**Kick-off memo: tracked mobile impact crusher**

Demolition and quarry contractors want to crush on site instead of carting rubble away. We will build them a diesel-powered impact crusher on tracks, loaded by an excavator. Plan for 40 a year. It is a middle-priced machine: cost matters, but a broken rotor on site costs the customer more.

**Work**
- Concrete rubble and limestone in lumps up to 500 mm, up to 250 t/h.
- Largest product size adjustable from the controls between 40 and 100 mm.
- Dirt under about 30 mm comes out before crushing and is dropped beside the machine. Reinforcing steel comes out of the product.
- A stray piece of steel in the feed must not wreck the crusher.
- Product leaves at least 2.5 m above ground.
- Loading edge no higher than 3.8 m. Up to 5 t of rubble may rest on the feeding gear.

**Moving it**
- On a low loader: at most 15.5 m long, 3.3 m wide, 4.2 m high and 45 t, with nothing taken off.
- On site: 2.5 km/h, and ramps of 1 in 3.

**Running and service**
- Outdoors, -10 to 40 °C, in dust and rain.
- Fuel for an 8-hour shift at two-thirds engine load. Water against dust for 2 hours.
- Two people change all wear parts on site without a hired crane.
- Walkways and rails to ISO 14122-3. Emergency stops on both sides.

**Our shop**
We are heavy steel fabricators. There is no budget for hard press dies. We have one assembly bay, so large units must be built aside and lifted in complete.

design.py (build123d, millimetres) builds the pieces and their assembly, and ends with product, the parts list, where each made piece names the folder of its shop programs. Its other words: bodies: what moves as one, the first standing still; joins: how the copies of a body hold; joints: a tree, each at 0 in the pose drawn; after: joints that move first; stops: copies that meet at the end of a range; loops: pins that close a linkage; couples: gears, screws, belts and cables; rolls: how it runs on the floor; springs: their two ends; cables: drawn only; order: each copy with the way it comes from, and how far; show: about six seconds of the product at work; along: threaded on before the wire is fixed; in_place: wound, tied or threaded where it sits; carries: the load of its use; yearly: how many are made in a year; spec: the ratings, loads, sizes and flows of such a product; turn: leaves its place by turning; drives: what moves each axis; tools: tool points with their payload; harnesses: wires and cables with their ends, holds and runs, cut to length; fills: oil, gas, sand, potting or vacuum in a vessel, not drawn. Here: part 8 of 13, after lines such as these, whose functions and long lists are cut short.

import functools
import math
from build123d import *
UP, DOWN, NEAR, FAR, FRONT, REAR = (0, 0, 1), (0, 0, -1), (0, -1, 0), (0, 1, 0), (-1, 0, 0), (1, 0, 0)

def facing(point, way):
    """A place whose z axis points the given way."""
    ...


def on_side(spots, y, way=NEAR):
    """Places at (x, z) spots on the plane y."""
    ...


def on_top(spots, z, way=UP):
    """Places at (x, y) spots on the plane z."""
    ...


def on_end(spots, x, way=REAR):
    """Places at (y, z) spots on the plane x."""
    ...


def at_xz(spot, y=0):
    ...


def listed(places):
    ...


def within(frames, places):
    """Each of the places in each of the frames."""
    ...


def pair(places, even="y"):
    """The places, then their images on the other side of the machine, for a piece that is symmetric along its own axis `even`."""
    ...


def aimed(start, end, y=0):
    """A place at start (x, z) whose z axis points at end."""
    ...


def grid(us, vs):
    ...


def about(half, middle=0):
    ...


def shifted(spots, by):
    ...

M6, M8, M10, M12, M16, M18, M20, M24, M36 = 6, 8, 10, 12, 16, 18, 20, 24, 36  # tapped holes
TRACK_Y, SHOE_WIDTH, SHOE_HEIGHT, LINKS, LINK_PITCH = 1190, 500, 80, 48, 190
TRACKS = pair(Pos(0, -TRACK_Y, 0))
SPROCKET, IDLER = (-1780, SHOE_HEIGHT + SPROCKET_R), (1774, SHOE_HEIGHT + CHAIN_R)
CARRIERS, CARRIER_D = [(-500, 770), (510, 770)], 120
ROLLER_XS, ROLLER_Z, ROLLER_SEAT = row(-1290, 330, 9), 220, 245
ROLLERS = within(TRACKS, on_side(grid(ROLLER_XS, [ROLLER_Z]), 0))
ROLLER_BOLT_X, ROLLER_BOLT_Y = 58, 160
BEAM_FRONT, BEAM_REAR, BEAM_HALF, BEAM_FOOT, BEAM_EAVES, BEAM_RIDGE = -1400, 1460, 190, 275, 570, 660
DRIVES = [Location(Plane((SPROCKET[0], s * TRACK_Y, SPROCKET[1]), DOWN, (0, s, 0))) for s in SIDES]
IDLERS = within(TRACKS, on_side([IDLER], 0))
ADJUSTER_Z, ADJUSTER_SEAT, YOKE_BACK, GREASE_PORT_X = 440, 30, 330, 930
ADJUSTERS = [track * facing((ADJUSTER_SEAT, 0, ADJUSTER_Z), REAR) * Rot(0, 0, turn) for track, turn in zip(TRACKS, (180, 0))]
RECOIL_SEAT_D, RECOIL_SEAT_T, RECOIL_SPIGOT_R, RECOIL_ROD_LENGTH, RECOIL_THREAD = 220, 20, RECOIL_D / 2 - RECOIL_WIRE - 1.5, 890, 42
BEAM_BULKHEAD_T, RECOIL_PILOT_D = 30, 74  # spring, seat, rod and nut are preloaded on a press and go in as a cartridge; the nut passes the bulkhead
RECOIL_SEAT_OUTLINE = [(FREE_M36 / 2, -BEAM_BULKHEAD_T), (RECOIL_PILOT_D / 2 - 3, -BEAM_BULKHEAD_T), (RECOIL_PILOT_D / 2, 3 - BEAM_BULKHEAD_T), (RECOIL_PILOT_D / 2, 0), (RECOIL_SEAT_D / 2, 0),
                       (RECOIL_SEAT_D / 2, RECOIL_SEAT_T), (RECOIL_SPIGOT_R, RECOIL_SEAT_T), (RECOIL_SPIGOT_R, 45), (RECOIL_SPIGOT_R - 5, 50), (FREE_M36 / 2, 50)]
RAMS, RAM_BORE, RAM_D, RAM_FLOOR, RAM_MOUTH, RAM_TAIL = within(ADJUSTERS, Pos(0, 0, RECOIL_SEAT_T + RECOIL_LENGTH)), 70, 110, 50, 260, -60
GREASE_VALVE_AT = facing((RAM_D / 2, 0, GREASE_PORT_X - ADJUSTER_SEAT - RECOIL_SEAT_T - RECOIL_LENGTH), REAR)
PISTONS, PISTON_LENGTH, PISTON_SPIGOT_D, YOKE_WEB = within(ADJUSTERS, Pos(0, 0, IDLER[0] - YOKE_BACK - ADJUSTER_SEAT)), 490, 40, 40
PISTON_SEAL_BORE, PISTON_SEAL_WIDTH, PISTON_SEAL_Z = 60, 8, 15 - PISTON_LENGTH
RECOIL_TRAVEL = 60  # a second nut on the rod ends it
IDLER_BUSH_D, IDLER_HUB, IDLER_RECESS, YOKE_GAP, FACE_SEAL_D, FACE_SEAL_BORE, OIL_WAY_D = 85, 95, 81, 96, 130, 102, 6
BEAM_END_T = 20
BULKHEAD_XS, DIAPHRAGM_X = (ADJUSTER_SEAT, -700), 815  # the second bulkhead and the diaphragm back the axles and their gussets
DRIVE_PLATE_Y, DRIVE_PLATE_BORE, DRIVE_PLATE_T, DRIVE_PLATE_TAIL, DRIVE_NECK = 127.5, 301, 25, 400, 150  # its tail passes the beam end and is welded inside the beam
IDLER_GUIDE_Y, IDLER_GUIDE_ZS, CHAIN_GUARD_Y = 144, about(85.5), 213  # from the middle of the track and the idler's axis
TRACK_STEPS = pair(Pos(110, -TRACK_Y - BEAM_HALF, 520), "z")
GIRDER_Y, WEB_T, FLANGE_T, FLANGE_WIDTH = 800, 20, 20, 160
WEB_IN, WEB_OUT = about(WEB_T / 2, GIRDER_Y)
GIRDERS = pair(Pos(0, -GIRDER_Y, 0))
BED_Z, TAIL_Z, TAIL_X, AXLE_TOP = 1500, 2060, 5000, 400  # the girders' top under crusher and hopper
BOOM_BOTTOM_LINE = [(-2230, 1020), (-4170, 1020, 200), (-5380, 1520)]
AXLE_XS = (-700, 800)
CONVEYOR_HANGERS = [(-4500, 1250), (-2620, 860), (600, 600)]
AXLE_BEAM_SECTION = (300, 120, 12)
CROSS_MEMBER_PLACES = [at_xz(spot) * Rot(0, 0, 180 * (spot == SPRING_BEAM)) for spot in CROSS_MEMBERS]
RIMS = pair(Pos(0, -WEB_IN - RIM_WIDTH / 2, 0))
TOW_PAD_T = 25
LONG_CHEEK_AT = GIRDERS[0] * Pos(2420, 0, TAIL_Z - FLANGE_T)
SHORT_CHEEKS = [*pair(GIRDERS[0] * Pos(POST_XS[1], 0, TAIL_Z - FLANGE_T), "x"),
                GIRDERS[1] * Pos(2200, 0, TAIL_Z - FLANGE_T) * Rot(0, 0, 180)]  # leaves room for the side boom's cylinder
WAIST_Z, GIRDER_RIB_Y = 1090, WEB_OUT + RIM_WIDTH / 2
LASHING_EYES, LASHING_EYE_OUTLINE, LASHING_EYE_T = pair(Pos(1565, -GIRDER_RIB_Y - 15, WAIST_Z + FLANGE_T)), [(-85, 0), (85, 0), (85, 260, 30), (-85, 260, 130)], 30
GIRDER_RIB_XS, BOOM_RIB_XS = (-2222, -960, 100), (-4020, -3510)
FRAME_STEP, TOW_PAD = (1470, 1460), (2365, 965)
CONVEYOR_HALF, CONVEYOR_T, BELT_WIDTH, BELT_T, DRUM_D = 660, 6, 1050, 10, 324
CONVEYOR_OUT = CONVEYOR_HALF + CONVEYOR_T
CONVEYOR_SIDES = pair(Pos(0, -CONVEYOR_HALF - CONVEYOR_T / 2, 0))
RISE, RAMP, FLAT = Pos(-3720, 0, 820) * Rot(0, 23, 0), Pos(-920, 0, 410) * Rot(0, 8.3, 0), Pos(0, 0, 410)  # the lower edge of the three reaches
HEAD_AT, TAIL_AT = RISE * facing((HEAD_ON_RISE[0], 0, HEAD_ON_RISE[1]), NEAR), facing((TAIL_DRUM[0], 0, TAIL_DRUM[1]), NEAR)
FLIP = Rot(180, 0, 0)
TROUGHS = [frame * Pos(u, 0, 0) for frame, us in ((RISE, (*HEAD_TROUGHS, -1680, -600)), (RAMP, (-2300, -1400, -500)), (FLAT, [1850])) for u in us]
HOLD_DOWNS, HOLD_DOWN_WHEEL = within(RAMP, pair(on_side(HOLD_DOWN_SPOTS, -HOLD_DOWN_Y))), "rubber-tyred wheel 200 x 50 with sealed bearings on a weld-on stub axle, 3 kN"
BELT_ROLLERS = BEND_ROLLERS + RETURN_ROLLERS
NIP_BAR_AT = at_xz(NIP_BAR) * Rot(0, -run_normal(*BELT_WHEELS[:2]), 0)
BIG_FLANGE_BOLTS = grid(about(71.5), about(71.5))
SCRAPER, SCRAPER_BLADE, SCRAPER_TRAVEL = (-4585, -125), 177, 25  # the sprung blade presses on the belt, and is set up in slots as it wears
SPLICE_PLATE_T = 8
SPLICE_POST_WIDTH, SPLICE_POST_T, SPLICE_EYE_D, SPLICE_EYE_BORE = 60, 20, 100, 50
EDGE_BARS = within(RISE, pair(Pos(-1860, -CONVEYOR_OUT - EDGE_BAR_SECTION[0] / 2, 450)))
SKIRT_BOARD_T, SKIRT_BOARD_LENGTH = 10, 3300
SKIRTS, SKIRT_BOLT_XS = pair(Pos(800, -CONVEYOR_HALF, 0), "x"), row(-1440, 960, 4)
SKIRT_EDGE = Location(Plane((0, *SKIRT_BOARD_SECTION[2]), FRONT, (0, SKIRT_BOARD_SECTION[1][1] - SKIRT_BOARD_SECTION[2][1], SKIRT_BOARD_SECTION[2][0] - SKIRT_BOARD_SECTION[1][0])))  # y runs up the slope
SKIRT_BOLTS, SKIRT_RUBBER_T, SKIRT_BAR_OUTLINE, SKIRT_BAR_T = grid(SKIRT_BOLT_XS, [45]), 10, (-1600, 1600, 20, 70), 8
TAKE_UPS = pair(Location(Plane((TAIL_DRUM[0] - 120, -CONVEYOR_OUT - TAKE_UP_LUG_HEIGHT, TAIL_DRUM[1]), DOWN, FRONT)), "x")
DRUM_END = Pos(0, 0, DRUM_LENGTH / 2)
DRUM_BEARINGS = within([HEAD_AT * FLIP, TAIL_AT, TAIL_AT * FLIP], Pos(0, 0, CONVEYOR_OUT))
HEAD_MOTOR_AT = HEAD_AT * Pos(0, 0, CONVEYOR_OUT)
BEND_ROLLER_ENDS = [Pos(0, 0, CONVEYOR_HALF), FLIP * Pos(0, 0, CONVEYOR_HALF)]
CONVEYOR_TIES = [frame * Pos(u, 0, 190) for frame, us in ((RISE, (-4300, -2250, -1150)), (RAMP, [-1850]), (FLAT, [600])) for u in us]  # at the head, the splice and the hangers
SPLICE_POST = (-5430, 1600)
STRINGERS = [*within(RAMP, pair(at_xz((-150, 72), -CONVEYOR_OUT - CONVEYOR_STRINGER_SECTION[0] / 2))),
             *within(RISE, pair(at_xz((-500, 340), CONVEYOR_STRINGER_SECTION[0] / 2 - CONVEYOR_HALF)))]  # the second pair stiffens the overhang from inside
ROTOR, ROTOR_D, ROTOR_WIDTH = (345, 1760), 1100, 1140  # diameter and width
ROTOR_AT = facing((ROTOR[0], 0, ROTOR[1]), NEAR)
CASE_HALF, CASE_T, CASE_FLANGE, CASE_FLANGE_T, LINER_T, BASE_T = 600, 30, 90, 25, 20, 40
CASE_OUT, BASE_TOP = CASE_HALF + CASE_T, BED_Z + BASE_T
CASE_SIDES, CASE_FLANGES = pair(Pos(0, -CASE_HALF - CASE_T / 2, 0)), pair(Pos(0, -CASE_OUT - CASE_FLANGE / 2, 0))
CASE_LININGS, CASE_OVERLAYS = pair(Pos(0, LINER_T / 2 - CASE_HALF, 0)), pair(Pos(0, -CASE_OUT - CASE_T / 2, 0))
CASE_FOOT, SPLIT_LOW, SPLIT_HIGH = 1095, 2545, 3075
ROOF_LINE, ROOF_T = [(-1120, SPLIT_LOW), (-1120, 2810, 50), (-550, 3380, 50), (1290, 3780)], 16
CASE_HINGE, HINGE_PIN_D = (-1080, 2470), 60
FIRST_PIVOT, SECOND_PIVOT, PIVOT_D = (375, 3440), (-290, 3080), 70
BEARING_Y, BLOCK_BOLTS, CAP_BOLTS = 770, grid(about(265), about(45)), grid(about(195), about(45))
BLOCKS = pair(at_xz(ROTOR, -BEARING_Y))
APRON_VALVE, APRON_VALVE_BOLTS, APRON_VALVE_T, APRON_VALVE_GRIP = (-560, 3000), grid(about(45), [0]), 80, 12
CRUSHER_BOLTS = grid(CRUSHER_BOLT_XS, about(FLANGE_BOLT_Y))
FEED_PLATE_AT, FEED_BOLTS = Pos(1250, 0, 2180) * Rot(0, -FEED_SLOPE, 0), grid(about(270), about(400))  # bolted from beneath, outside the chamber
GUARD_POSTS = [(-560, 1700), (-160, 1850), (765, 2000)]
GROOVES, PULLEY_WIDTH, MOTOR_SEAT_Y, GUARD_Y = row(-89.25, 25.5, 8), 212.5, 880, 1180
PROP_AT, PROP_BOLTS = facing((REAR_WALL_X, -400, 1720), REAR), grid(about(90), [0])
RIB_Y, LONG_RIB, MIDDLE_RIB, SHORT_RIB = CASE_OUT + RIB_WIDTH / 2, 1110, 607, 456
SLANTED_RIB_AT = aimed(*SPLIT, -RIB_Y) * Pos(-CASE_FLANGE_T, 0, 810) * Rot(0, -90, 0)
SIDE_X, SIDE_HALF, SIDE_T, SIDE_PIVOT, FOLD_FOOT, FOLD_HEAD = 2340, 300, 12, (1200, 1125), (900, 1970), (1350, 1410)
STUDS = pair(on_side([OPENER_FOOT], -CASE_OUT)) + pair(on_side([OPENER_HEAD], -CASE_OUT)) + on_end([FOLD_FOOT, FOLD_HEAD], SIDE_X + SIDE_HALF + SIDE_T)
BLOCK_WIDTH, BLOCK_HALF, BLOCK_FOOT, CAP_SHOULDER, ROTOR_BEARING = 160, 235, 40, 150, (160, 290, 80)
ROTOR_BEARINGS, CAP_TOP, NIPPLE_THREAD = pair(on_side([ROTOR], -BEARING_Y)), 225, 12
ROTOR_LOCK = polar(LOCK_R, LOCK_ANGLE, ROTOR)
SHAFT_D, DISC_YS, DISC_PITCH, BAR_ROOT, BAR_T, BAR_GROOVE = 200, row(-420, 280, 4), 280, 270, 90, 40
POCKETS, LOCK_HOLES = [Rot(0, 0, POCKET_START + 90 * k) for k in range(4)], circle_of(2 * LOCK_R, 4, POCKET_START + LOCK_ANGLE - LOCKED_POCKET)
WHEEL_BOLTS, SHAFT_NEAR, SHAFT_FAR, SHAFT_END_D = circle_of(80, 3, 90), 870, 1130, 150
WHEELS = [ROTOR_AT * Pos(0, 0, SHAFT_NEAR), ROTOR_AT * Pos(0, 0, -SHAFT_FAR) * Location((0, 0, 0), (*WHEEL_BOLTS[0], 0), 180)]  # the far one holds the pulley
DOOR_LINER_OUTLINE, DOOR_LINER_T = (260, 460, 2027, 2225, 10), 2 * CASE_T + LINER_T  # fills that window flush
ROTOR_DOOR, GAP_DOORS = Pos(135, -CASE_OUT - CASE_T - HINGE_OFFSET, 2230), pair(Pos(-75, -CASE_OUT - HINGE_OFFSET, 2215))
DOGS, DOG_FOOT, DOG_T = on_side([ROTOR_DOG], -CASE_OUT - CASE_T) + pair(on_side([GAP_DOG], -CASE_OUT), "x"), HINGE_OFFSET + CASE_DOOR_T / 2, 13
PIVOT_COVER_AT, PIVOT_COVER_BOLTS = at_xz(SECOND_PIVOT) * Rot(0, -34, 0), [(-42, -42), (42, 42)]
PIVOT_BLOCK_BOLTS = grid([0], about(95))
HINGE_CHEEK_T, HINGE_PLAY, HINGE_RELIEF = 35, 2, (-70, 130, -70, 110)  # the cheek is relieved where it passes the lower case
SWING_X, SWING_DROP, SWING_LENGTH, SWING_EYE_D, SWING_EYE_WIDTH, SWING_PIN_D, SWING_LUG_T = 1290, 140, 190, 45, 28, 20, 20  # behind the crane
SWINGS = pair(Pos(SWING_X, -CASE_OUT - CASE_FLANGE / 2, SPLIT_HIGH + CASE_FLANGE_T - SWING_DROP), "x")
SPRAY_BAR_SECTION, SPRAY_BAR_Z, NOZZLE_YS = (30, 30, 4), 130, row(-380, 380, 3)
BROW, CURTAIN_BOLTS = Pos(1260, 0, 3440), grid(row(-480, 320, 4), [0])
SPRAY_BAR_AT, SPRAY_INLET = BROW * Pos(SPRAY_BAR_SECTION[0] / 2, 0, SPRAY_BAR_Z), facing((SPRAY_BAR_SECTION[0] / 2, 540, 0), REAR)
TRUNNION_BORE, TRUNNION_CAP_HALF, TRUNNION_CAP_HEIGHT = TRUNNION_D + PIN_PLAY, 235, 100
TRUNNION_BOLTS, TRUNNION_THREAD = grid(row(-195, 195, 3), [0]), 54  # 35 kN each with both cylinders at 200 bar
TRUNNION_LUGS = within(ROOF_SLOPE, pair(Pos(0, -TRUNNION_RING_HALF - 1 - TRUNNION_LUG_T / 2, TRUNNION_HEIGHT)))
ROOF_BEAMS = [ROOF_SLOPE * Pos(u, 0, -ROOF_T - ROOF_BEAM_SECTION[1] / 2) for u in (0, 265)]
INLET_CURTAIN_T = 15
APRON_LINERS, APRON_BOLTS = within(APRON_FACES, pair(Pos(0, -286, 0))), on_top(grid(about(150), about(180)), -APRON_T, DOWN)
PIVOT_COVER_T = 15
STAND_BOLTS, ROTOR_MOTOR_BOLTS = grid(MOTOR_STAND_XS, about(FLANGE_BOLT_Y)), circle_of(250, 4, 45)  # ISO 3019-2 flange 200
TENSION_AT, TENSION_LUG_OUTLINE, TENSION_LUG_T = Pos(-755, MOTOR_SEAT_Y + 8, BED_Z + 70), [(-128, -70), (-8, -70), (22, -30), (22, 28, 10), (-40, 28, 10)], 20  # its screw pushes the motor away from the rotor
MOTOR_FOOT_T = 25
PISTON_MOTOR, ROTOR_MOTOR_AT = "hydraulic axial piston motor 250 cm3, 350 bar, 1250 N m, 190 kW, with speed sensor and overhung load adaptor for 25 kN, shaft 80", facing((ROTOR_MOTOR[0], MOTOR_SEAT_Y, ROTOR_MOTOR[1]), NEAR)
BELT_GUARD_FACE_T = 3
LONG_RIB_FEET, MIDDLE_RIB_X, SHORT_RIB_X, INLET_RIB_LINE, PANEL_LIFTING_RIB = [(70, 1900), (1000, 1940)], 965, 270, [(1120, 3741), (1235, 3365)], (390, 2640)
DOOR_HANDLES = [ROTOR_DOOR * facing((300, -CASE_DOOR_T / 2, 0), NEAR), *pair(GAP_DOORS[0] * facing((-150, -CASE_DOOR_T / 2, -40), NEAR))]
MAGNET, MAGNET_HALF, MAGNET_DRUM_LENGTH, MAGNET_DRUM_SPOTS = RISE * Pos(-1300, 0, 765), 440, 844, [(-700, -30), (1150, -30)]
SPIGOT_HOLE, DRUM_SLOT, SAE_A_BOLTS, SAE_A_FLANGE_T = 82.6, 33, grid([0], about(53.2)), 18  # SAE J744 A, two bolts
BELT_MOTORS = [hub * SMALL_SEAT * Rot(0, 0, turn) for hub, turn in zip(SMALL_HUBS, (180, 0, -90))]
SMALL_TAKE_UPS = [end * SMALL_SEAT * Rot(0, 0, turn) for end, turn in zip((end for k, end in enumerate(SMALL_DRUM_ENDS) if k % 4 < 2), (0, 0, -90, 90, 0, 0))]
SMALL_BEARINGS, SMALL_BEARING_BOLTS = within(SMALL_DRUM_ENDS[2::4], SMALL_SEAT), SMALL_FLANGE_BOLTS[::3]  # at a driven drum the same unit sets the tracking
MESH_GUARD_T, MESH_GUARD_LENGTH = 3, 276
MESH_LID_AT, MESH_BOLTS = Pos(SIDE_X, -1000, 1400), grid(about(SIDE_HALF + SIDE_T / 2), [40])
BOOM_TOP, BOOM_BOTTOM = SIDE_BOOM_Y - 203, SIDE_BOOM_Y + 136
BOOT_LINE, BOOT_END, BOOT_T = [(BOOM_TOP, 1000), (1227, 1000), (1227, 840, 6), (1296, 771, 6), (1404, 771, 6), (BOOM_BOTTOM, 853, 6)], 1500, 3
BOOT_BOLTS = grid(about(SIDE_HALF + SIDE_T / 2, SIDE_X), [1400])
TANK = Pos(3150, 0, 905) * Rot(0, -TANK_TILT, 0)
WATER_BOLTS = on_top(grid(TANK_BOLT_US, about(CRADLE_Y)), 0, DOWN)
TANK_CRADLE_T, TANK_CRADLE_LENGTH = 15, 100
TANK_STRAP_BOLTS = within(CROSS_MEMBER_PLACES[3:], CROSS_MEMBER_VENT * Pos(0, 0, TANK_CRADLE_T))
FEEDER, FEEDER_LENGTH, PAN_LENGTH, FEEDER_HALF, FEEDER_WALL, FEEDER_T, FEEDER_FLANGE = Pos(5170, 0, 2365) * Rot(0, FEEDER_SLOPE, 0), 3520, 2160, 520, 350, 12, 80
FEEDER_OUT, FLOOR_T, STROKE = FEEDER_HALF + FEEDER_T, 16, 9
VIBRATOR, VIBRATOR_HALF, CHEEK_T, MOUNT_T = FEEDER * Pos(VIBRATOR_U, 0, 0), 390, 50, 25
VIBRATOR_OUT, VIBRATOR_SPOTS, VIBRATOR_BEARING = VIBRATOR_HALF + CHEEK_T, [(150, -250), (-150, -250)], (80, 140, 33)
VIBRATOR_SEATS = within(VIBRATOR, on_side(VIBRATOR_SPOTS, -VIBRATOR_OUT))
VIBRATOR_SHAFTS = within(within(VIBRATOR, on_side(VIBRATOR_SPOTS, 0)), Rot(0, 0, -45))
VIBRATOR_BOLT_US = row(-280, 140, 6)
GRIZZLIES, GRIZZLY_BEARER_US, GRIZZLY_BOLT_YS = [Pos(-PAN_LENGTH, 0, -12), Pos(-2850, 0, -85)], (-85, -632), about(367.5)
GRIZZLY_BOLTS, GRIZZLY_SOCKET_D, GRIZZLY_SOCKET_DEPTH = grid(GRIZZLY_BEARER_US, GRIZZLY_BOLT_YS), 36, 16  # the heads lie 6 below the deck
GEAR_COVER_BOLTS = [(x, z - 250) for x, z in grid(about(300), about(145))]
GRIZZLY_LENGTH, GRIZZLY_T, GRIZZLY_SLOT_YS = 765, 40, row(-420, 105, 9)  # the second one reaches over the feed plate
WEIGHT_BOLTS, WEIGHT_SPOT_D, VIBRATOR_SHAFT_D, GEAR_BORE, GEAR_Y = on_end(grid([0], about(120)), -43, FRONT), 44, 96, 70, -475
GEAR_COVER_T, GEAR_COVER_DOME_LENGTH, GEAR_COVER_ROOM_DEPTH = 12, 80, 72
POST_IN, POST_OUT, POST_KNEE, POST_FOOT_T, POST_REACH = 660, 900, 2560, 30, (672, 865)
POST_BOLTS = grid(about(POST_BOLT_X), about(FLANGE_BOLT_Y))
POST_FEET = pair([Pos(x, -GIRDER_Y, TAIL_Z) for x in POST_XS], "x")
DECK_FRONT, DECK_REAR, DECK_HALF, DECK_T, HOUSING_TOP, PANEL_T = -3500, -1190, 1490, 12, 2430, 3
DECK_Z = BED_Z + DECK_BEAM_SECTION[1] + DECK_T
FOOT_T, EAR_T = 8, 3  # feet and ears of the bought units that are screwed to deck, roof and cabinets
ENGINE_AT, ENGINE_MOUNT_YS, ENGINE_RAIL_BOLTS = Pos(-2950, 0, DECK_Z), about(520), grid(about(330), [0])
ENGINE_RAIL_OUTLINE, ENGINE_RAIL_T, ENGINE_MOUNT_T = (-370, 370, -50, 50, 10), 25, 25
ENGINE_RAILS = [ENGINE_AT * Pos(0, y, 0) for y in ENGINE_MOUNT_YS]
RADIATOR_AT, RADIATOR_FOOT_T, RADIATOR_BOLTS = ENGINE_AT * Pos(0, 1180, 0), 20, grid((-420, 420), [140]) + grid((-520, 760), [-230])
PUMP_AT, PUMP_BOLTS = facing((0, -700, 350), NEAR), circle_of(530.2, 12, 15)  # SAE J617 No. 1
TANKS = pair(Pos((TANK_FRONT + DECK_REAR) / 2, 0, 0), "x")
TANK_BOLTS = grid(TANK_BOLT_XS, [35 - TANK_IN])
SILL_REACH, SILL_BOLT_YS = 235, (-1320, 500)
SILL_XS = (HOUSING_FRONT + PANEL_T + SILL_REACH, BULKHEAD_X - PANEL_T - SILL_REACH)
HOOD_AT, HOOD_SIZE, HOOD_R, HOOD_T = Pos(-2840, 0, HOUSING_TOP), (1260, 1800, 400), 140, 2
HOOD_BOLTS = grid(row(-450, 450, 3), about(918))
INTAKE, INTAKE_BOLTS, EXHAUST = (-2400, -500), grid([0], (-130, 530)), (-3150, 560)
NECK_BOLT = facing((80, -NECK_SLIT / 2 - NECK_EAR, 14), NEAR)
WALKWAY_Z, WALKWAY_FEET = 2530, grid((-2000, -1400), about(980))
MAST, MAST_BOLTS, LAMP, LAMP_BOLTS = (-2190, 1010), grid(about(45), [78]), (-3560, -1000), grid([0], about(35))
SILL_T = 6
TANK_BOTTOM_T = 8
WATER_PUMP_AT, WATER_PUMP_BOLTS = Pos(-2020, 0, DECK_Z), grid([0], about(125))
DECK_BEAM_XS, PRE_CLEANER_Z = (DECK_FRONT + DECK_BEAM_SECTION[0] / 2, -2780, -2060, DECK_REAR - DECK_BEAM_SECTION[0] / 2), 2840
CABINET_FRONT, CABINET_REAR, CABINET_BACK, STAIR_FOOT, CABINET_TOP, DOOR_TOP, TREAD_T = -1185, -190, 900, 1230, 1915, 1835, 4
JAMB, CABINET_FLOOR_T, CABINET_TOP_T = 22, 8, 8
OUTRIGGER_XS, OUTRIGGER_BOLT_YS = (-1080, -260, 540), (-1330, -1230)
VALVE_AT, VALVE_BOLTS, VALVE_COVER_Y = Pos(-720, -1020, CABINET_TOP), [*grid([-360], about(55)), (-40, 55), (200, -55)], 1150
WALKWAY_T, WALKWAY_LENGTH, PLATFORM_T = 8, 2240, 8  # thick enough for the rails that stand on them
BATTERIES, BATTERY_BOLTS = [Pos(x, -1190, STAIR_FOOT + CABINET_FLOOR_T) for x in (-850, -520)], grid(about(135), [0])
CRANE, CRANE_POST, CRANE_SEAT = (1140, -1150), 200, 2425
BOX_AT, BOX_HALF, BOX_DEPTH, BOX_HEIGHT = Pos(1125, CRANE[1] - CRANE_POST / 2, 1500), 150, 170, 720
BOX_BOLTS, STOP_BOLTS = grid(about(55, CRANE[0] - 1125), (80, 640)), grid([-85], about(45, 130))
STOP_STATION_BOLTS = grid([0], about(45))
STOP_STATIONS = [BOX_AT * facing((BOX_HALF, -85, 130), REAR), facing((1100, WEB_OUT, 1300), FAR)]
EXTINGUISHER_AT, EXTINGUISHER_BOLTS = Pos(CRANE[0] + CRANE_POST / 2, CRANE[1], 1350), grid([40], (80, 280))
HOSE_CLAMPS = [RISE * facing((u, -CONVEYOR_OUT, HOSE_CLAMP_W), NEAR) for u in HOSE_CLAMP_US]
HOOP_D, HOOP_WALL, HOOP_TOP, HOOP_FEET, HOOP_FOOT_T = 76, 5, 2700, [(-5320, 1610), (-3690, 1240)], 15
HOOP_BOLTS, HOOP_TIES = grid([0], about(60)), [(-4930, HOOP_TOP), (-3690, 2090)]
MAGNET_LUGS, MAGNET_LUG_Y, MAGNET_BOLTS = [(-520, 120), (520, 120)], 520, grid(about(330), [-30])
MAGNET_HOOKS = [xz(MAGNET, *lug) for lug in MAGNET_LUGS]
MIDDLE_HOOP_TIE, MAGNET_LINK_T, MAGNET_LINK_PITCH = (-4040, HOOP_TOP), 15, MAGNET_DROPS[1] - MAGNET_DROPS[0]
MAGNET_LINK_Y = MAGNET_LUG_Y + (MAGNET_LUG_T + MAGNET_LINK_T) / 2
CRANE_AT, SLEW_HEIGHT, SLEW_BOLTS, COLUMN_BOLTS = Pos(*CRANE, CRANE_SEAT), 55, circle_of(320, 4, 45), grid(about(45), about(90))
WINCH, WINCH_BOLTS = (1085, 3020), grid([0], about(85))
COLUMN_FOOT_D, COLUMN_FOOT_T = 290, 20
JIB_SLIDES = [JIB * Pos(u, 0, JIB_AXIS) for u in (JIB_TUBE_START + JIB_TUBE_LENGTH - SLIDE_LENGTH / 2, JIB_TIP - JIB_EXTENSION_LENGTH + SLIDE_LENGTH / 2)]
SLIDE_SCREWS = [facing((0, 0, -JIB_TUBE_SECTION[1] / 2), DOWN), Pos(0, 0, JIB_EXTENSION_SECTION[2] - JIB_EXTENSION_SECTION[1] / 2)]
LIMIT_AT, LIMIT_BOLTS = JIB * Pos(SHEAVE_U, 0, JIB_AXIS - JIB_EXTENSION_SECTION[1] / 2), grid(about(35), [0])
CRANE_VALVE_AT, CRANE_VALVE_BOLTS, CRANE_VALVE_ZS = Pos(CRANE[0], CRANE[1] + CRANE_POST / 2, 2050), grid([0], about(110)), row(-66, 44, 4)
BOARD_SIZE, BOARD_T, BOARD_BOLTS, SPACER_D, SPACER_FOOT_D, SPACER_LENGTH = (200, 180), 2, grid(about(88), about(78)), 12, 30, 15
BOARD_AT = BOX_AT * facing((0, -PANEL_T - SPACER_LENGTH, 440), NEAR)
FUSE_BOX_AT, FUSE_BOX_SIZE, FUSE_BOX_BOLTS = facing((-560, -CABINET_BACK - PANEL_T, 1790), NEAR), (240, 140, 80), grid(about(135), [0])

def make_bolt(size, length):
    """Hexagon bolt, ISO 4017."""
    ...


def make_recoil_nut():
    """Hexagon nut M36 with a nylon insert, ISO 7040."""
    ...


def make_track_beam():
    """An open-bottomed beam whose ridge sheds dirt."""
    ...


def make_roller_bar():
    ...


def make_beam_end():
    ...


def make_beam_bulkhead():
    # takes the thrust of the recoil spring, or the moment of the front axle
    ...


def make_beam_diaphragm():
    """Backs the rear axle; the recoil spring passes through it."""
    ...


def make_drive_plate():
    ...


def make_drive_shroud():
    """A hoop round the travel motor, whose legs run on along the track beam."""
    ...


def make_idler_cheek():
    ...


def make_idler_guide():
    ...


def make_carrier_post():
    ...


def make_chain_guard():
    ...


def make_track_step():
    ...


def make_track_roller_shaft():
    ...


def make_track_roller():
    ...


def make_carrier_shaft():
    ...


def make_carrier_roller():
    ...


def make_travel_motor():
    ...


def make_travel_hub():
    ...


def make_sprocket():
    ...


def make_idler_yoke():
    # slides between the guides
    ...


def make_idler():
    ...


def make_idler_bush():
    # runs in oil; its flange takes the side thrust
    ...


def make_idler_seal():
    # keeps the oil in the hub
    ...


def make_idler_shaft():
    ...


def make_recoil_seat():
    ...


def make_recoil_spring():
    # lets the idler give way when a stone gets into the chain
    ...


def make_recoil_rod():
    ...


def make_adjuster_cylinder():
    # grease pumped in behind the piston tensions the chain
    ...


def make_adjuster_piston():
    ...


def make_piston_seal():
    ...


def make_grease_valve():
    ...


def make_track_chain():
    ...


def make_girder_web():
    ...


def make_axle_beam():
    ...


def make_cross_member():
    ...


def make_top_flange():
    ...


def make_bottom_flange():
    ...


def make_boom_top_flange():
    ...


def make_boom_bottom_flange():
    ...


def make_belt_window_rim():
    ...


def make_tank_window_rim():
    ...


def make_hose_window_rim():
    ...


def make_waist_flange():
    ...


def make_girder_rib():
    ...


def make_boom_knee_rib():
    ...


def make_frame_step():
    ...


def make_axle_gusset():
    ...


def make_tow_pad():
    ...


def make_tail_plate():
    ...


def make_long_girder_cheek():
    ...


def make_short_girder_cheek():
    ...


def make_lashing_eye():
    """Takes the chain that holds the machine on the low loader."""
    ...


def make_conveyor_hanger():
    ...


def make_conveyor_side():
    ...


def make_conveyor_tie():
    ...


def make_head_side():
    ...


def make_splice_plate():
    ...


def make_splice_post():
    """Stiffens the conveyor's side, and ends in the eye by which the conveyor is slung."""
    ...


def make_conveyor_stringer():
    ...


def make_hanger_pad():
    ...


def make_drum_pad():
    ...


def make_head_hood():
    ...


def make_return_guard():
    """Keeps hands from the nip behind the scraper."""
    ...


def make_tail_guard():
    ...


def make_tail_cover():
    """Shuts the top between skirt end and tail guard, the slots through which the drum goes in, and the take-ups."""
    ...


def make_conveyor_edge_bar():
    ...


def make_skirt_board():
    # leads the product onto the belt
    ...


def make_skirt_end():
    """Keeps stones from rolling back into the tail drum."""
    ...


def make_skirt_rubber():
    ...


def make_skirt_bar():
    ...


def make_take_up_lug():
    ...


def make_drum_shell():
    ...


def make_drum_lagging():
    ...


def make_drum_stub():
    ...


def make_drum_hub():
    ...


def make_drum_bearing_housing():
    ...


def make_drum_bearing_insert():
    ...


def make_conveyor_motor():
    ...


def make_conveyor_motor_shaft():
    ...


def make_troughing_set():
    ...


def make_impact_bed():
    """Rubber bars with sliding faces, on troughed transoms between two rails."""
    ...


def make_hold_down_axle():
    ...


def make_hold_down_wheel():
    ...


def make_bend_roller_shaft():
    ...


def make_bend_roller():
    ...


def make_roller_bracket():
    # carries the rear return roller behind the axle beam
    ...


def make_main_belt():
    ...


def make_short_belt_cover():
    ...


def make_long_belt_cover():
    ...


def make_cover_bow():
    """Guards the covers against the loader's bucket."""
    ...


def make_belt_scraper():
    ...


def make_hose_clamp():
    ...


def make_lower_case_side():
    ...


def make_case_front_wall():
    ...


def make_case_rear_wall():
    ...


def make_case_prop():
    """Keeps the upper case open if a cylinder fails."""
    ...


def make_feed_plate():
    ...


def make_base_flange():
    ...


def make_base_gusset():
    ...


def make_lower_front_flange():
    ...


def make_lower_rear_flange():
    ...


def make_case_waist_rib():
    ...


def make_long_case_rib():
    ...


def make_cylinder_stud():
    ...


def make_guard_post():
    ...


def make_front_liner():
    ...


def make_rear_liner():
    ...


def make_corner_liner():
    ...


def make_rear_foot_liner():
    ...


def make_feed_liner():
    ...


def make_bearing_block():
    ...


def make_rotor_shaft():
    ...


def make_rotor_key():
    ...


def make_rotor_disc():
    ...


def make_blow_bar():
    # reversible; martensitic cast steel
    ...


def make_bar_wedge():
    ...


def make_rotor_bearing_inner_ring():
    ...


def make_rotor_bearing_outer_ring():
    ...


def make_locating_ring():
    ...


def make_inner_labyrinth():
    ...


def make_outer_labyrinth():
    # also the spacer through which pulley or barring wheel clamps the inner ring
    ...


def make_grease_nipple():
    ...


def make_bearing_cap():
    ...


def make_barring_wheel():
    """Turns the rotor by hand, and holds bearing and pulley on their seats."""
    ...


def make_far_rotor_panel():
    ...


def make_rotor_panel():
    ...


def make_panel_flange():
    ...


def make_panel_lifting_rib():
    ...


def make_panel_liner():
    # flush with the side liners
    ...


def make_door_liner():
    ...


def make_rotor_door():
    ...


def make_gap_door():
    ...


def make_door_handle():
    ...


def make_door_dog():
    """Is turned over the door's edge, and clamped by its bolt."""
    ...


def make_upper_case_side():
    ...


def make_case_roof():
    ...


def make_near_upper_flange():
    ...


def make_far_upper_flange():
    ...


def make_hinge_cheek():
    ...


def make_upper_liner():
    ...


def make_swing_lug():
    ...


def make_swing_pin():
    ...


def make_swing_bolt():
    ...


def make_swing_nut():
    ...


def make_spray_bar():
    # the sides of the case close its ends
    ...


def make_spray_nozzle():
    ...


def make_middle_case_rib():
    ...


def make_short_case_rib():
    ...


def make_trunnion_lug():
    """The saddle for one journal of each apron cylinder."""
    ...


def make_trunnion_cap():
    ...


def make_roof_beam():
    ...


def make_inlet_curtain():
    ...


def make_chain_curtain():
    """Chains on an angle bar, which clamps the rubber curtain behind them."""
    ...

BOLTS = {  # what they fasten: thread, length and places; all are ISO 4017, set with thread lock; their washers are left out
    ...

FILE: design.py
    "apron": (M24, 70, within(APRON_LINERS, APRON_BOLTS)),
    "trunnion": (M24, 140, within(TRUNNION_LUGS, on_top(TRUNNION_BOLTS, TRUNNION_CAP_HEIGHT))),
    "pivot cover": (M16, 45, within(PIVOT_COVER_AT, pair(on_side(PIVOT_COVER_BOLTS, -CASE_OUT - PIVOT_COVER_T)))),
    "pivot block": (M24, 70, pair(on_side(shifted(PIVOT_BLOCK_BOLTS, FIRST_PIVOT), -CASE_OUT))),
    "relief valve": (M12, 30, on_side(shifted(APRON_VALVE_BOLTS, APRON_VALVE), -CASE_OUT - APRON_VALVE_GRIP)),
    "crusher": (M20, 60, within(GIRDERS, on_top(CRUSHER_BOLTS, BASE_TOP))),
    "belt tension": (M24, 140, [TENSION_AT * facing((67, 0, 0), REAR)]),
    "stand": (M20, 50, within(GIRDERS[1], on_top(STAND_BOLTS, BED_Z + MOTOR_FOOT_T))),
    "rotor motor": (M20, 50, within(ROTOR_MOTOR_AT, on_top(ROTOR_MOTOR_BOLTS, 25))),
    "pulley": (M16, 55, within(WHEELS[1], on_top(WHEEL_BOLTS, 20))),
    "belt guard": (M12, 30, on_side(GUARD_POSTS, GUARD_Y + BELT_GUARD_FACE_T, FAR)),
    "mesh guard": (M6, 12, within(MESH_LID_AT, on_top(MESH_BOLTS, MESH_GUARD_T))),
    "boot": (M6, 12, on_side(BOOT_BOLTS, BOOM_BOTTOM + BOOT_T, FAR)),
    "small flange": (M12, 30, [bolt for k in range(3) for bolt in within([*SMALL_TAKE_UPS[2 * k:2 * k + 2], SMALL_BEARINGS[k]], on_top(SMALL_BEARING_BOLTS, 15))]),
    "belt motor": (M10, 30, within(BELT_MOTORS, on_top(SAE_A_BOLTS, SAE_A_FLANGE_T))),
    "water tank": (M12, 30, within(TANK * Pos(0, 0, -TANK_CRADLE_T), WATER_BOLTS)),
    "tank strap": (M10, 30, TANK_STRAP_BOLTS),
    "grizzly": (M16, 55, within(within(FEEDER, GRIZZLIES), on_top(GRIZZLY_BOLTS, GRIZZLY_T - GRIZZLY_SOCKET_DEPTH))),
    "weight": (M24, 140, within(VIBRATOR_SHAFTS, WEIGHT_BOLTS)),
    "gear cover": (M12, 30, within(VIBRATOR, on_side(GEAR_COVER_BOLTS, VIBRATOR_OUT + GEAR_COVER_T, FAR))),
    "feeder motor": (M16, 45, within(VIBRATOR_SEATS, on_top(BIG_FLANGE_BOLTS, 20))),
    "vibrator": (M20, 50, within(VIBRATOR, on_top(grid(VIBRATOR_BOLT_US, about(FEEDER_OUT + FEEDER_FLANGE / 2)), FLOOR_T))),
    "post": (M20, 50, within(POST_FEET, on_top(POST_BOLTS, POST_FOOT_T))),
    "engine": (M16, 45, within(ENGINE_RAILS, on_top(ENGINE_RAIL_BOLTS, ENGINE_RAIL_T + ENGINE_MOUNT_T))),
    "pump": (M10, 30, within(ENGINE_AT * PUMP_AT, on_top(PUMP_BOLTS, 15))),
    "radiator": (M12, 30, within(RADIATOR_AT, on_top(RADIATOR_BOLTS, RADIATOR_FOOT_T))),
    "sill": (M12, 30, on_top(grid(SILL_XS, SILL_BOLT_YS), DECK_Z + SILL_T)),
    "air cleaner": (M8, 16, on_top(shifted(INTAKE_BOLTS, INTAKE), HOUSING_TOP + FOOT_T)),
    "pre-cleaner": (M8, 16, [Pos(*INTAKE, PRE_CLEANER_Z) * NECK_BOLT]),
    "hood": (M8, 16, within(HOOD_AT, on_top(HOOD_BOLTS, HOOD_T))),
    "tank": (M12, 30, within(TANKS, on_top(TANK_BOLTS, DECK_Z + TANK_BOTTOM_T))),
    "water pump": (M8, 16, within(WATER_PUMP_AT, on_top(WATER_PUMP_BOLTS, 6))),
    "lamp": (M8, 16, on_top(shifted(LAMP_BOLTS, LAMP), HOUSING_TOP + FOOT_T)),
    "mast": (M8, 16, on_top(shifted(MAST_BOLTS, MAST), HOUSING_TOP + FOOT_T)),
    "walkway": (M12, 30, on_top(WALKWAY_FEET, WALKWAY_Z)),
    "stair": (M12, 30, on_top(grid(OUTRIGGER_XS[:2], OUTRIGGER_BOLT_YS), STAIR_FOOT + CABINET_FLOOR_T) + on_top(grid(OUTRIGGER_XS[2:], OUTRIGGER_BOLT_YS), STAIR_FOOT + PLATFORM_T)),
    "valve": (M12, 30, within(VALVE_AT, on_top(VALVE_BOLTS, -CABINET_TOP_T, DOWN))),
    "battery": (M8, 16, within(BATTERIES, on_top(BATTERY_BOLTS, FOOT_T))),
    "control box": (M8, 16, within(BOX_AT, on_side(BOX_BOLTS, -PANEL_T))),
    "stop button": (M6, 12, within(STOP_STATIONS, on_top(STOP_STATION_BOLTS, EAR_T))),
    "extinguisher": (M8, 16, within(EXTINGUISHER_AT, on_end(EXTINGUISHER_BOLTS, 5))),
    "magnet": (M20, 50, within(MAGNET, on_end(MAGNET_BOLTS, MAGNET_HALF + SIDE_T) + on_end(MAGNET_BOLTS, -MAGNET_HALF - SIDE_T, FRONT))),
    "link": (M20, 50, pair(on_side(MAGNET_HOOKS, -MAGNET_LINK_Y - MAGNET_LINK_T / 2))),
    "hoop": (M12, 30, [foot * Pos(*spot, HOOP_FOOT_T) for foot in within(GIRDERS, [at_xz(spot) for spot in HOOP_FEET]) for spot in HOOP_BOLTS]),
    "crane valve": (M8, 16, within(CRANE_VALVE_AT, on_side(CRANE_VALVE_BOLTS, 6, FAR))),
    "slew": (M16, 45, within(CRANE_AT, on_top(SLEW_BOLTS, 15))),
    "column": (M16, 45, within(CRANE_AT, on_top(COLUMN_BOLTS, SLEW_HEIGHT + COLUMN_FOOT_T))),
    "winch": (M12, 30, on_side(shifted(WINCH_BOLTS, WINCH), CRANE[1] - 72)),
    "jib slide": (M8, 16, [collar * screw for collar, screw in zip(JIB_SLIDES, SLIDE_SCREWS)]),
    "hoist limit": (M8, 16, within(LIMIT_AT, on_top(LIMIT_BOLTS, -FOOT_T, DOWN))),
    "board": (M6, 12, within(BOARD_AT, on_top(BOARD_BOLTS, BOARD_T))),
    "fuse box": (M6, 12, within(FUSE_BOX_AT, on_top(FUSE_BOX_BOLTS, EAR_T))),
}


def placed(piece, places):
    return [Part(piece.wrapped.Moved(place.wrapped)) for place in listed(places)]


def bolt_list(size, length):
    """Use and place of every bolt of one size, in the order of their numbers."""
    return [(use, place) for use, (*kind, places) in BOLTS.items() if kind == [size, length] for place in places]


def placed_bolts(size, length):
    return placed(make_bolt(size, length), [place for _, place in bolt_list(size, length)])


if __name__ == "__main__":
    assembly = Compound(children=[
        *placed(make_track_beam(), within(TRACKS, Pos(BEAM_FRONT, 0, 0))),  # Track beam
        *placed(make_roller_bar(), within(TRACKS, pair(Pos(0, -ROLLER_BOLT_Y, ROLLER_SEAT)))),  # Roller bar
        *placed(make_beam_end(), pair(Pos(BEAM_FRONT - BEAM_END_T / 2, -TRACK_Y, 0), "x")),  # Beam end
        *placed(make_beam_bulkhead(), [track * Pos(x, 0, ADJUSTER_Z) for x in BULKHEAD_XS for track in TRACKS]),  # Beam bulkhead
        *placed(make_beam_diaphragm(), within(TRACKS, Pos(DIAPHRAGM_X, 0, ADJUSTER_Z))),  # Beam diaphragm
        *placed(make_drive_plate(), pair(at_xz(SPROCKET, DRIVE_PLATE_Y - TRACK_Y))),  # Drive plate
        *placed(make_drive_shroud(), pair(at_xz(SPROCKET, DRIVE_PLATE_Y + DRIVE_PLATE_T / 2 - TRACK_Y), "z")),  # Drive shroud
        *placed(make_idler_cheek(), within(TRACKS, pair(at_xz(IDLER, 6 - BEAM_HALF)))),  # Idler cheek
        *placed(make_idler_guide(), within(TRACKS, pair([Pos(IDLER[0], -IDLER_GUIDE_Y, IDLER[1] + z) for z in IDLER_GUIDE_ZS]))),  # Idler guide
        *placed(make_carrier_post(), pair([at_xz(c, -TRACK_Y) for c in CARRIERS], "x")),  # Carrier post
        *placed(make_chain_guard(), within(TRACKS, pair([Pos(ROLLER_XS[k], -CHAIN_GUARD_Y, 0) for k in (2, 6)]))),  # Chain guard
        *placed(make_track_step(), TRACK_STEPS),  # Track step
        *placed(make_track_roller_shaft(), ROLLERS),  # Track roller shaft
        *placed(make_track_roller(), ROLLERS),  # Track roller
        *placed(make_carrier_shaft(), pair(on_side(CARRIERS, -TRACK_Y))),  # Carrier shaft
        *placed(make_carrier_roller(), pair(on_side(CARRIERS, -TRACK_Y))),  # Carrier roller
        *placed(make_travel_motor(), DRIVES),  # Travel motor
        *placed(make_travel_hub(), DRIVES),  # Travel hub
        *placed(make_sprocket(), DRIVES),  # Sprocket
        *placed(make_idler_yoke(), within(TRACKS, at_xz(IDLER))),  # Idler yoke
        *placed(make_idler(), IDLERS),  # Idler
        *placed(make_idler_bush(), within(IDLERS, [turn * Pos(0, 0, IDLER_RECESS) for turn in (Pos(), FLIP)])),  # Idler bush
        *placed(make_idler_seal(), within(IDLERS, [turn * Pos(0, 0, IDLER_RECESS) for turn in (Pos(), FLIP)])),  # Idler seal
        *placed(make_idler_shaft(), pair(IDLERS[0])),  # Idler shaft
        *placed(make_recoil_seat(), ADJUSTERS),  # Recoil seat
        *placed(make_recoil_spring(), within(ADJUSTERS, Pos(0, 0, RECOIL_SEAT_T))),  # Recoil spring
        *placed(make_adjuster_cylinder(), RAMS),  # Adjuster cylinder
        *placed(make_recoil_rod(), within(RAMS, Pos(0, 0, RAM_TAIL + RECOIL_THREAD))),  # Recoil rod
        *placed(make_recoil_nut(), within(ADJUSTERS, facing((0, 0, -BEAM_BULKHEAD_T), DOWN)) + within(ADJUSTERS, Pos(0, 0, RECOIL_SEAT_OUTLINE[-1][1] + RECOIL_TRAVEL))),  # Recoil nut
        *placed(make_grease_valve(), within(RAMS, GREASE_VALVE_AT)),  # Grease valve
        *placed(make_adjuster_piston(), PISTONS),  # Adjuster piston
        *placed(make_piston_seal(), within(PISTONS, Pos(0, 0, PISTON_SEAL_Z))),  # Piston seal
        *placed(make_track_chain(), TRACKS),  # Track chain
        *placed(make_girder_web(), GIRDERS),  # Girder web
        *placed(make_axle_beam(), [Pos(x, 0, AXLE_TOP - AXLE_BEAM_SECTION[1] / 2) for x in AXLE_XS]),  # Axle beam
        *placed(make_cross_member(), CROSS_MEMBER_PLACES),  # Cross member
        *placed(make_top_flange(), GIRDERS),  # Top flange
        *placed(make_bottom_flange(), GIRDERS),  # Bottom flange
        *placed(make_boom_top_flange(), GIRDERS),  # Boom top flange
        *placed(make_boom_bottom_flange(), GIRDERS),  # Boom bottom flange
        *placed(make_belt_window_rim(), RIMS),  # Belt window rim
        *placed(make_tank_window_rim(), RIMS),  # Tank window rim
        *placed(make_hose_window_rim(), RIMS),  # Hose window rim
        *placed(make_waist_flange(), pair(Pos(0, -GIRDER_RIB_Y, WAIST_Z))),  # Waist flange
        *placed(make_girder_rib(), pair([Pos(x, -GIRDER_RIB_Y, BED_Z - FLANGE_T) for x in GIRDER_RIB_XS])),  # Girder rib
        *placed(make_boom_knee_rib(), pair([Pos(x, -GIRDER_RIB_Y, BOOM_BOTTOM_LINE[0][1]) for x in BOOM_RIB_XS])),  # Boom knee rib
        *placed(make_frame_step(), at_xz(FRAME_STEP, -WEB_OUT)),  # Frame step
        *placed(make_axle_gusset(), pair([Pos(x, -WEB_OUT, AXLE_TOP) for x in AXLE_XS], "x")),  # Axle gusset
        *placed(make_tow_pad(), pair(at_xz(TOW_PAD, -WEB_OUT - TOW_PAD_T / 2))),  # Tow pad
        *placed(make_tail_plate(), Pos(TAIL_X, 0, TAIL_Z)),  # Tail plate
        *placed(make_long_girder_cheek(), LONG_CHEEK_AT),  # Long girder cheek
        *placed(make_short_girder_cheek(), SHORT_CHEEKS),  # Short girder cheek
        *placed(make_lashing_eye(), LASHING_EYES),  # Lashing eye
        *placed(make_conveyor_hanger(), pair(on_side(CONVEYOR_HANGERS, -WEB_IN, FAR))),  # Conveyor hanger
        *placed(make_conveyor_side(), CONVEYOR_SIDES),  # Conveyor side
        *placed(make_conveyor_tie(), [*CONVEYOR_TIES, NIP_BAR_AT]),  # Conveyor tie
        *placed(make_head_side(), within(RISE, CONVEYOR_SIDES)),  # Head side
        *placed(make_splice_plate(), within(RISE, pair(Pos(0, -CONVEYOR_OUT - SPLICE_PLATE_T / 2, 0)))),  # Splice plate
        *placed(make_splice_post(), pair(at_xz(SPLICE_POST, -CONVEYOR_OUT - SPLICE_POST_T / 2))),  # Splice post
        *placed(make_conveyor_stringer(), STRINGERS),  # Conveyor stringer
        *placed(make_hanger_pad(), pair(on_side(CONVEYOR_HANGERS, -CONVEYOR_OUT))),  # Hanger pad
        *placed(make_drum_pad(), within([HEAD_AT, TAIL_AT * Rot(0, 0, -90)], BEND_ROLLER_ENDS)),  # Drum pad
        *placed(make_head_hood(), RISE),  # Head hood
        *placed(make_return_guard(), within(RISE, CONVEYOR_SIDES)),  # Return guard
        *placed(make_tail_guard(), Pos()),  # Tail guard
        *placed(make_tail_cover(), Pos()),  # Tail cover
        *placed(make_conveyor_edge_bar(), EDGE_BARS),  # Conveyor edge bar

        *placed(make_skirt_board(), SKIRTS),  # Skirt board
        *placed(make_skirt_end(), SKIRTS[0] * Pos(SKIRT_BOARD_LENGTH / 2, CONVEYOR_HALF, 0)),  # Skirt end
        *placed(make_skirt_rubber(), within(SKIRTS, SKIRT_EDGE)),  # Skirt rubber
        *placed(make_skirt_bar(), within(SKIRTS, SKIRT_EDGE * Pos(0, 0, SKIRT_RUBBER_T))),  # Skirt bar
        *placed(make_take_up_lug(), TAKE_UPS),  # Take-up lug
        *placed(make_drum_shell(), [HEAD_AT, TAIL_AT]),  # Drum shell
        *placed(make_drum_lagging(), [HEAD_AT, TAIL_AT]),  # Drum lagging
        *placed(make_drum_stub(), within([HEAD_AT * FLIP, TAIL_AT, TAIL_AT * FLIP], DRUM_END)),  # Drum stub
        *placed(make_drum_hub(), HEAD_AT * DRUM_END),  # Drum hub
        *placed(make_drum_bearing_housing(), DRUM_BEARINGS),  # Drum bearing housing
        *placed(make_drum_bearing_insert(), DRUM_BEARINGS),  # Drum bearing insert
        *placed(make_conveyor_motor(), HEAD_MOTOR_AT),  # Conveyor motor
        *placed(make_conveyor_motor_shaft(), HEAD_MOTOR_AT),  # Conveyor motor shaft
        *placed(make_troughing_set(), TROUGHS),  # Troughing set
        *placed(make_impact_bed(), FLAT),  # Impact bed
        *placed(make_hold_down_axle(), HOLD_DOWNS),  # Hold-down axle
        *placed(make_hold_down_wheel(), HOLD_DOWNS),  # Hold-down wheel
        *placed(make_bend_roller_shaft(), on_side(BELT_ROLLERS, 0)),  # Bend roller shaft
        *placed(make_bend_roller(), on_side(BELT_ROLLERS, 0)),  # Bend roller
        *placed(make_roller_bracket(), CONVEYOR_SIDES),  # Roller bracket
        *placed(make_main_belt(), Pos()),  # Main belt
        *placed(make_short_belt_cover(), RISE),  # Short belt cover
        *placed(make_long_belt_cover(), RISE),  # Long belt cover
        *placed(make_cover_bow(), RISE),  # Cover bow
        *placed(make_belt_scraper(), within(RISE, on_side([SCRAPER], 0))),  # Belt scraper
        *placed(make_hose_clamp(), HOSE_CLAMPS),  # Hose clamp
        *placed(make_lower_case_side(), CASE_SIDES),  # Lower case side
        *placed(make_case_front_wall(), Pos()),  # Case front wall
        *placed(make_case_rear_wall(), Pos()),  # Case rear wall
        *placed(make_case_prop(), PROP_AT),  # Case prop
        *placed(make_feed_plate(), FEED_PLATE_AT),  # Feed plate
        *placed(make_base_flange(), pair(Pos(0, -GIRDER_Y, BED_Z + BASE_T / 2), "z")),  # Base flange
        *placed(make_base_gusset(), pair([Pos(x, -CASE_OUT, BASE_TOP) for x in (-710, -420, 690, 1065)], "x")),  # Base gusset
        *placed(make_lower_front_flange(), CASE_FLANGES),  # Lower front flange
        *placed(make_lower_rear_flange(), [CASE_FLANGES[0], CASE_FLANGES[1] * Pos(0, 0, 2 * SPLIT_HIGH - CASE_FLANGE_T) * FLIP]),  # Lower rear flange
        *placed(make_case_waist_rib(), CASE_FLANGES),  # Case waist rib
        *placed(make_long_case_rib(), pair([at_xz(foot, -RIB_Y) for foot in LONG_RIB_FEET])),  # Long case rib
        *placed(make_cylinder_stud(), STUDS),  # Cylinder stud
        *placed(make_guard_post(), on_side(GUARD_POSTS, GUARD_Y, FAR)),  # Guard post
        *placed(make_front_liner(), CASE_LININGS),  # Front liner
        *placed(make_rear_liner(), CASE_LININGS),  # Rear liner
        *placed(make_corner_liner(), CASE_LININGS),  # Corner liner
        *placed(make_rear_foot_liner(), CASE_LININGS),  # Rear foot liner
        *placed(make_bolt(M24, 30), pair(on_side([ROTOR_LOCK], -CASE_OUT))),  # Rotor lock plug
        *placed(make_feed_liner(), FEED_PLATE_AT),  # Feed liner
        *placed(make_bearing_block(), BLOCKS),  # Bearing block
        *placed(make_rotor_shaft(), ROTOR_AT),  # Rotor shaft
        *placed(make_rotor_key(), ROTOR_AT),  # Rotor key
        *placed(make_rotor_disc(), [ROTOR_AT * Pos(0, 0, y) for y in DISC_YS]),  # Rotor disc
        *placed(make_blow_bar(), within(ROTOR_AT, POCKETS)),  # Blow bar
        *placed(make_bar_wedge(), within(ROTOR_AT, POCKETS)),  # Bar wedge
        *placed(make_rotor_bearing_inner_ring(), pair(on_side([ROTOR], -BEARING_Y))),  # Rotor bearing inner ring
        *placed(make_rotor_bearing_outer_ring(), pair(on_side([ROTOR], -BEARING_Y))),  # Rotor bearing outer ring
        *placed(make_locating_ring(), [ROTOR_BEARINGS[1] * turn * Pos(0, 0, ROTOR_BEARING[2] / 2) for turn in (FLIP, Pos())]),  # Locating ring
        *placed(make_inner_labyrinth(), within(ROTOR_BEARINGS, FLIP)),  # Inner labyrinth
        *placed(make_outer_labyrinth(), ROTOR_BEARINGS),  # Outer labyrinth
        *placed(make_bearing_cap(), BLOCKS),  # Bearing cap
        *placed(make_grease_nipple(), within(BLOCKS, Pos(0, 0, CAP_TOP))),  # Grease nipple
        *placed(make_barring_wheel(), WHEELS),  # Barring wheel
        *placed(make_rotor_panel(), CASE_OVERLAYS[0]),  # Rotor panel
        *placed(make_far_rotor_panel(), CASE_OVERLAYS[1]),  # Far rotor panel
        *placed(make_panel_flange(), pair(Pos(0, -CASE_OUT - (CASE_T + CASE_FLANGE) / 2, 0))),  # Panel flange
        *placed(make_panel_lifting_rib(), pair(at_xz(PANEL_LIFTING_RIB, -CASE_OUT - CASE_T), "x")),  # Panel lifting rib
        *placed(make_panel_liner(), pair(Pos(0, (CASE_T + LINER_T) / 2 - CASE_OUT, 0))),  # Panel liner
        *placed(make_door_liner(), pair(Pos(0, DOOR_LINER_T / 2 - CASE_OUT - CASE_T, 0))),  # Door liner
        *placed(make_rotor_door(), ROTOR_DOOR),  # Rotor door
        *placed(make_gap_door(), GAP_DOORS),  # Gap door
        *placed(make_door_handle(), DOOR_HANDLES),  # Door handle
        *placed(make_door_dog(), DOGS),  # Door dog
        *placed(make_upper_case_side(), CASE_SIDES),  # Upper case side
        *placed(make_case_roof(), Pos()),  # Case roof
        *placed(make_near_upper_flange(), CASE_FLANGES[0]),  # Near upper flange
        *placed(make_far_upper_flange(), CASE_FLANGES[1]),  # Far upper flange
        *placed(make_hinge_cheek(), pair(at_xz(CASE_HINGE, -CASE_OUT - HINGE_CHEEK_T / 2))),  # Hinge cheek
        *placed(make_middle_case_rib(), pair(Pos(MIDDLE_RIB_X, -RIB_Y, SPLIT_HIGH + CASE_FLANGE_T))),  # Middle case rib
        *placed(make_short_case_rib(), pair([Pos(SHORT_RIB_X, -RIB_Y, SPLIT_HIGH + CASE_FLANGE_T), aimed(*INLET_RIB_LINE, -RIB_Y)]) + pair(SLANTED_RIB_AT)),  # Short case rib
        *placed(make_upper_liner(), CASE_LININGS),  # Upper liner
        *placed(make_spray_bar(), SPRAY_BAR_AT),  # Spray bar
        *placed(make_spray_nozzle(), within(SPRAY_BAR_AT, on_end(grid(NOZZLE_YS, [0]), SPRAY_BAR_SECTION[0] / 2))),  # Spray nozzle
        *placed(make_swing_lug(), within(SWINGS, [Pos(x, 0, 0) for x in about((SWING_EYE_WIDTH + SWING_LUG_T) / 2 + 1)])),  # Swing lug
        *placed(make_swing_pin(), within(SWINGS, Rot(0, 90, 0))),  # Swing pin
        *placed(make_swing_bolt(), SWINGS),  # Swing bolt
        *placed(make_swing_nut(), within(SWINGS, Pos(0, 0, SWING_DROP))),  # Swing nut
        *placed(make_trunnion_lug(), TRUNNION_LUGS),  # Trunnion lug
        *placed(make_trunnion_cap(), TRUNNION_LUGS),  # Trunnion cap
        *placed(make_roof_beam(), ROOF_BEAMS),  # Roof beam
        *placed(make_inlet_curtain(), BROW * Pos(-ROOF_T, 0, 0)),  # Inlet curtain
        *placed(make_chain_curtain(), BROW * Pos(-ROOF_T - INLET_CURTAIN_T, 0, 0)),  # Chain curtain
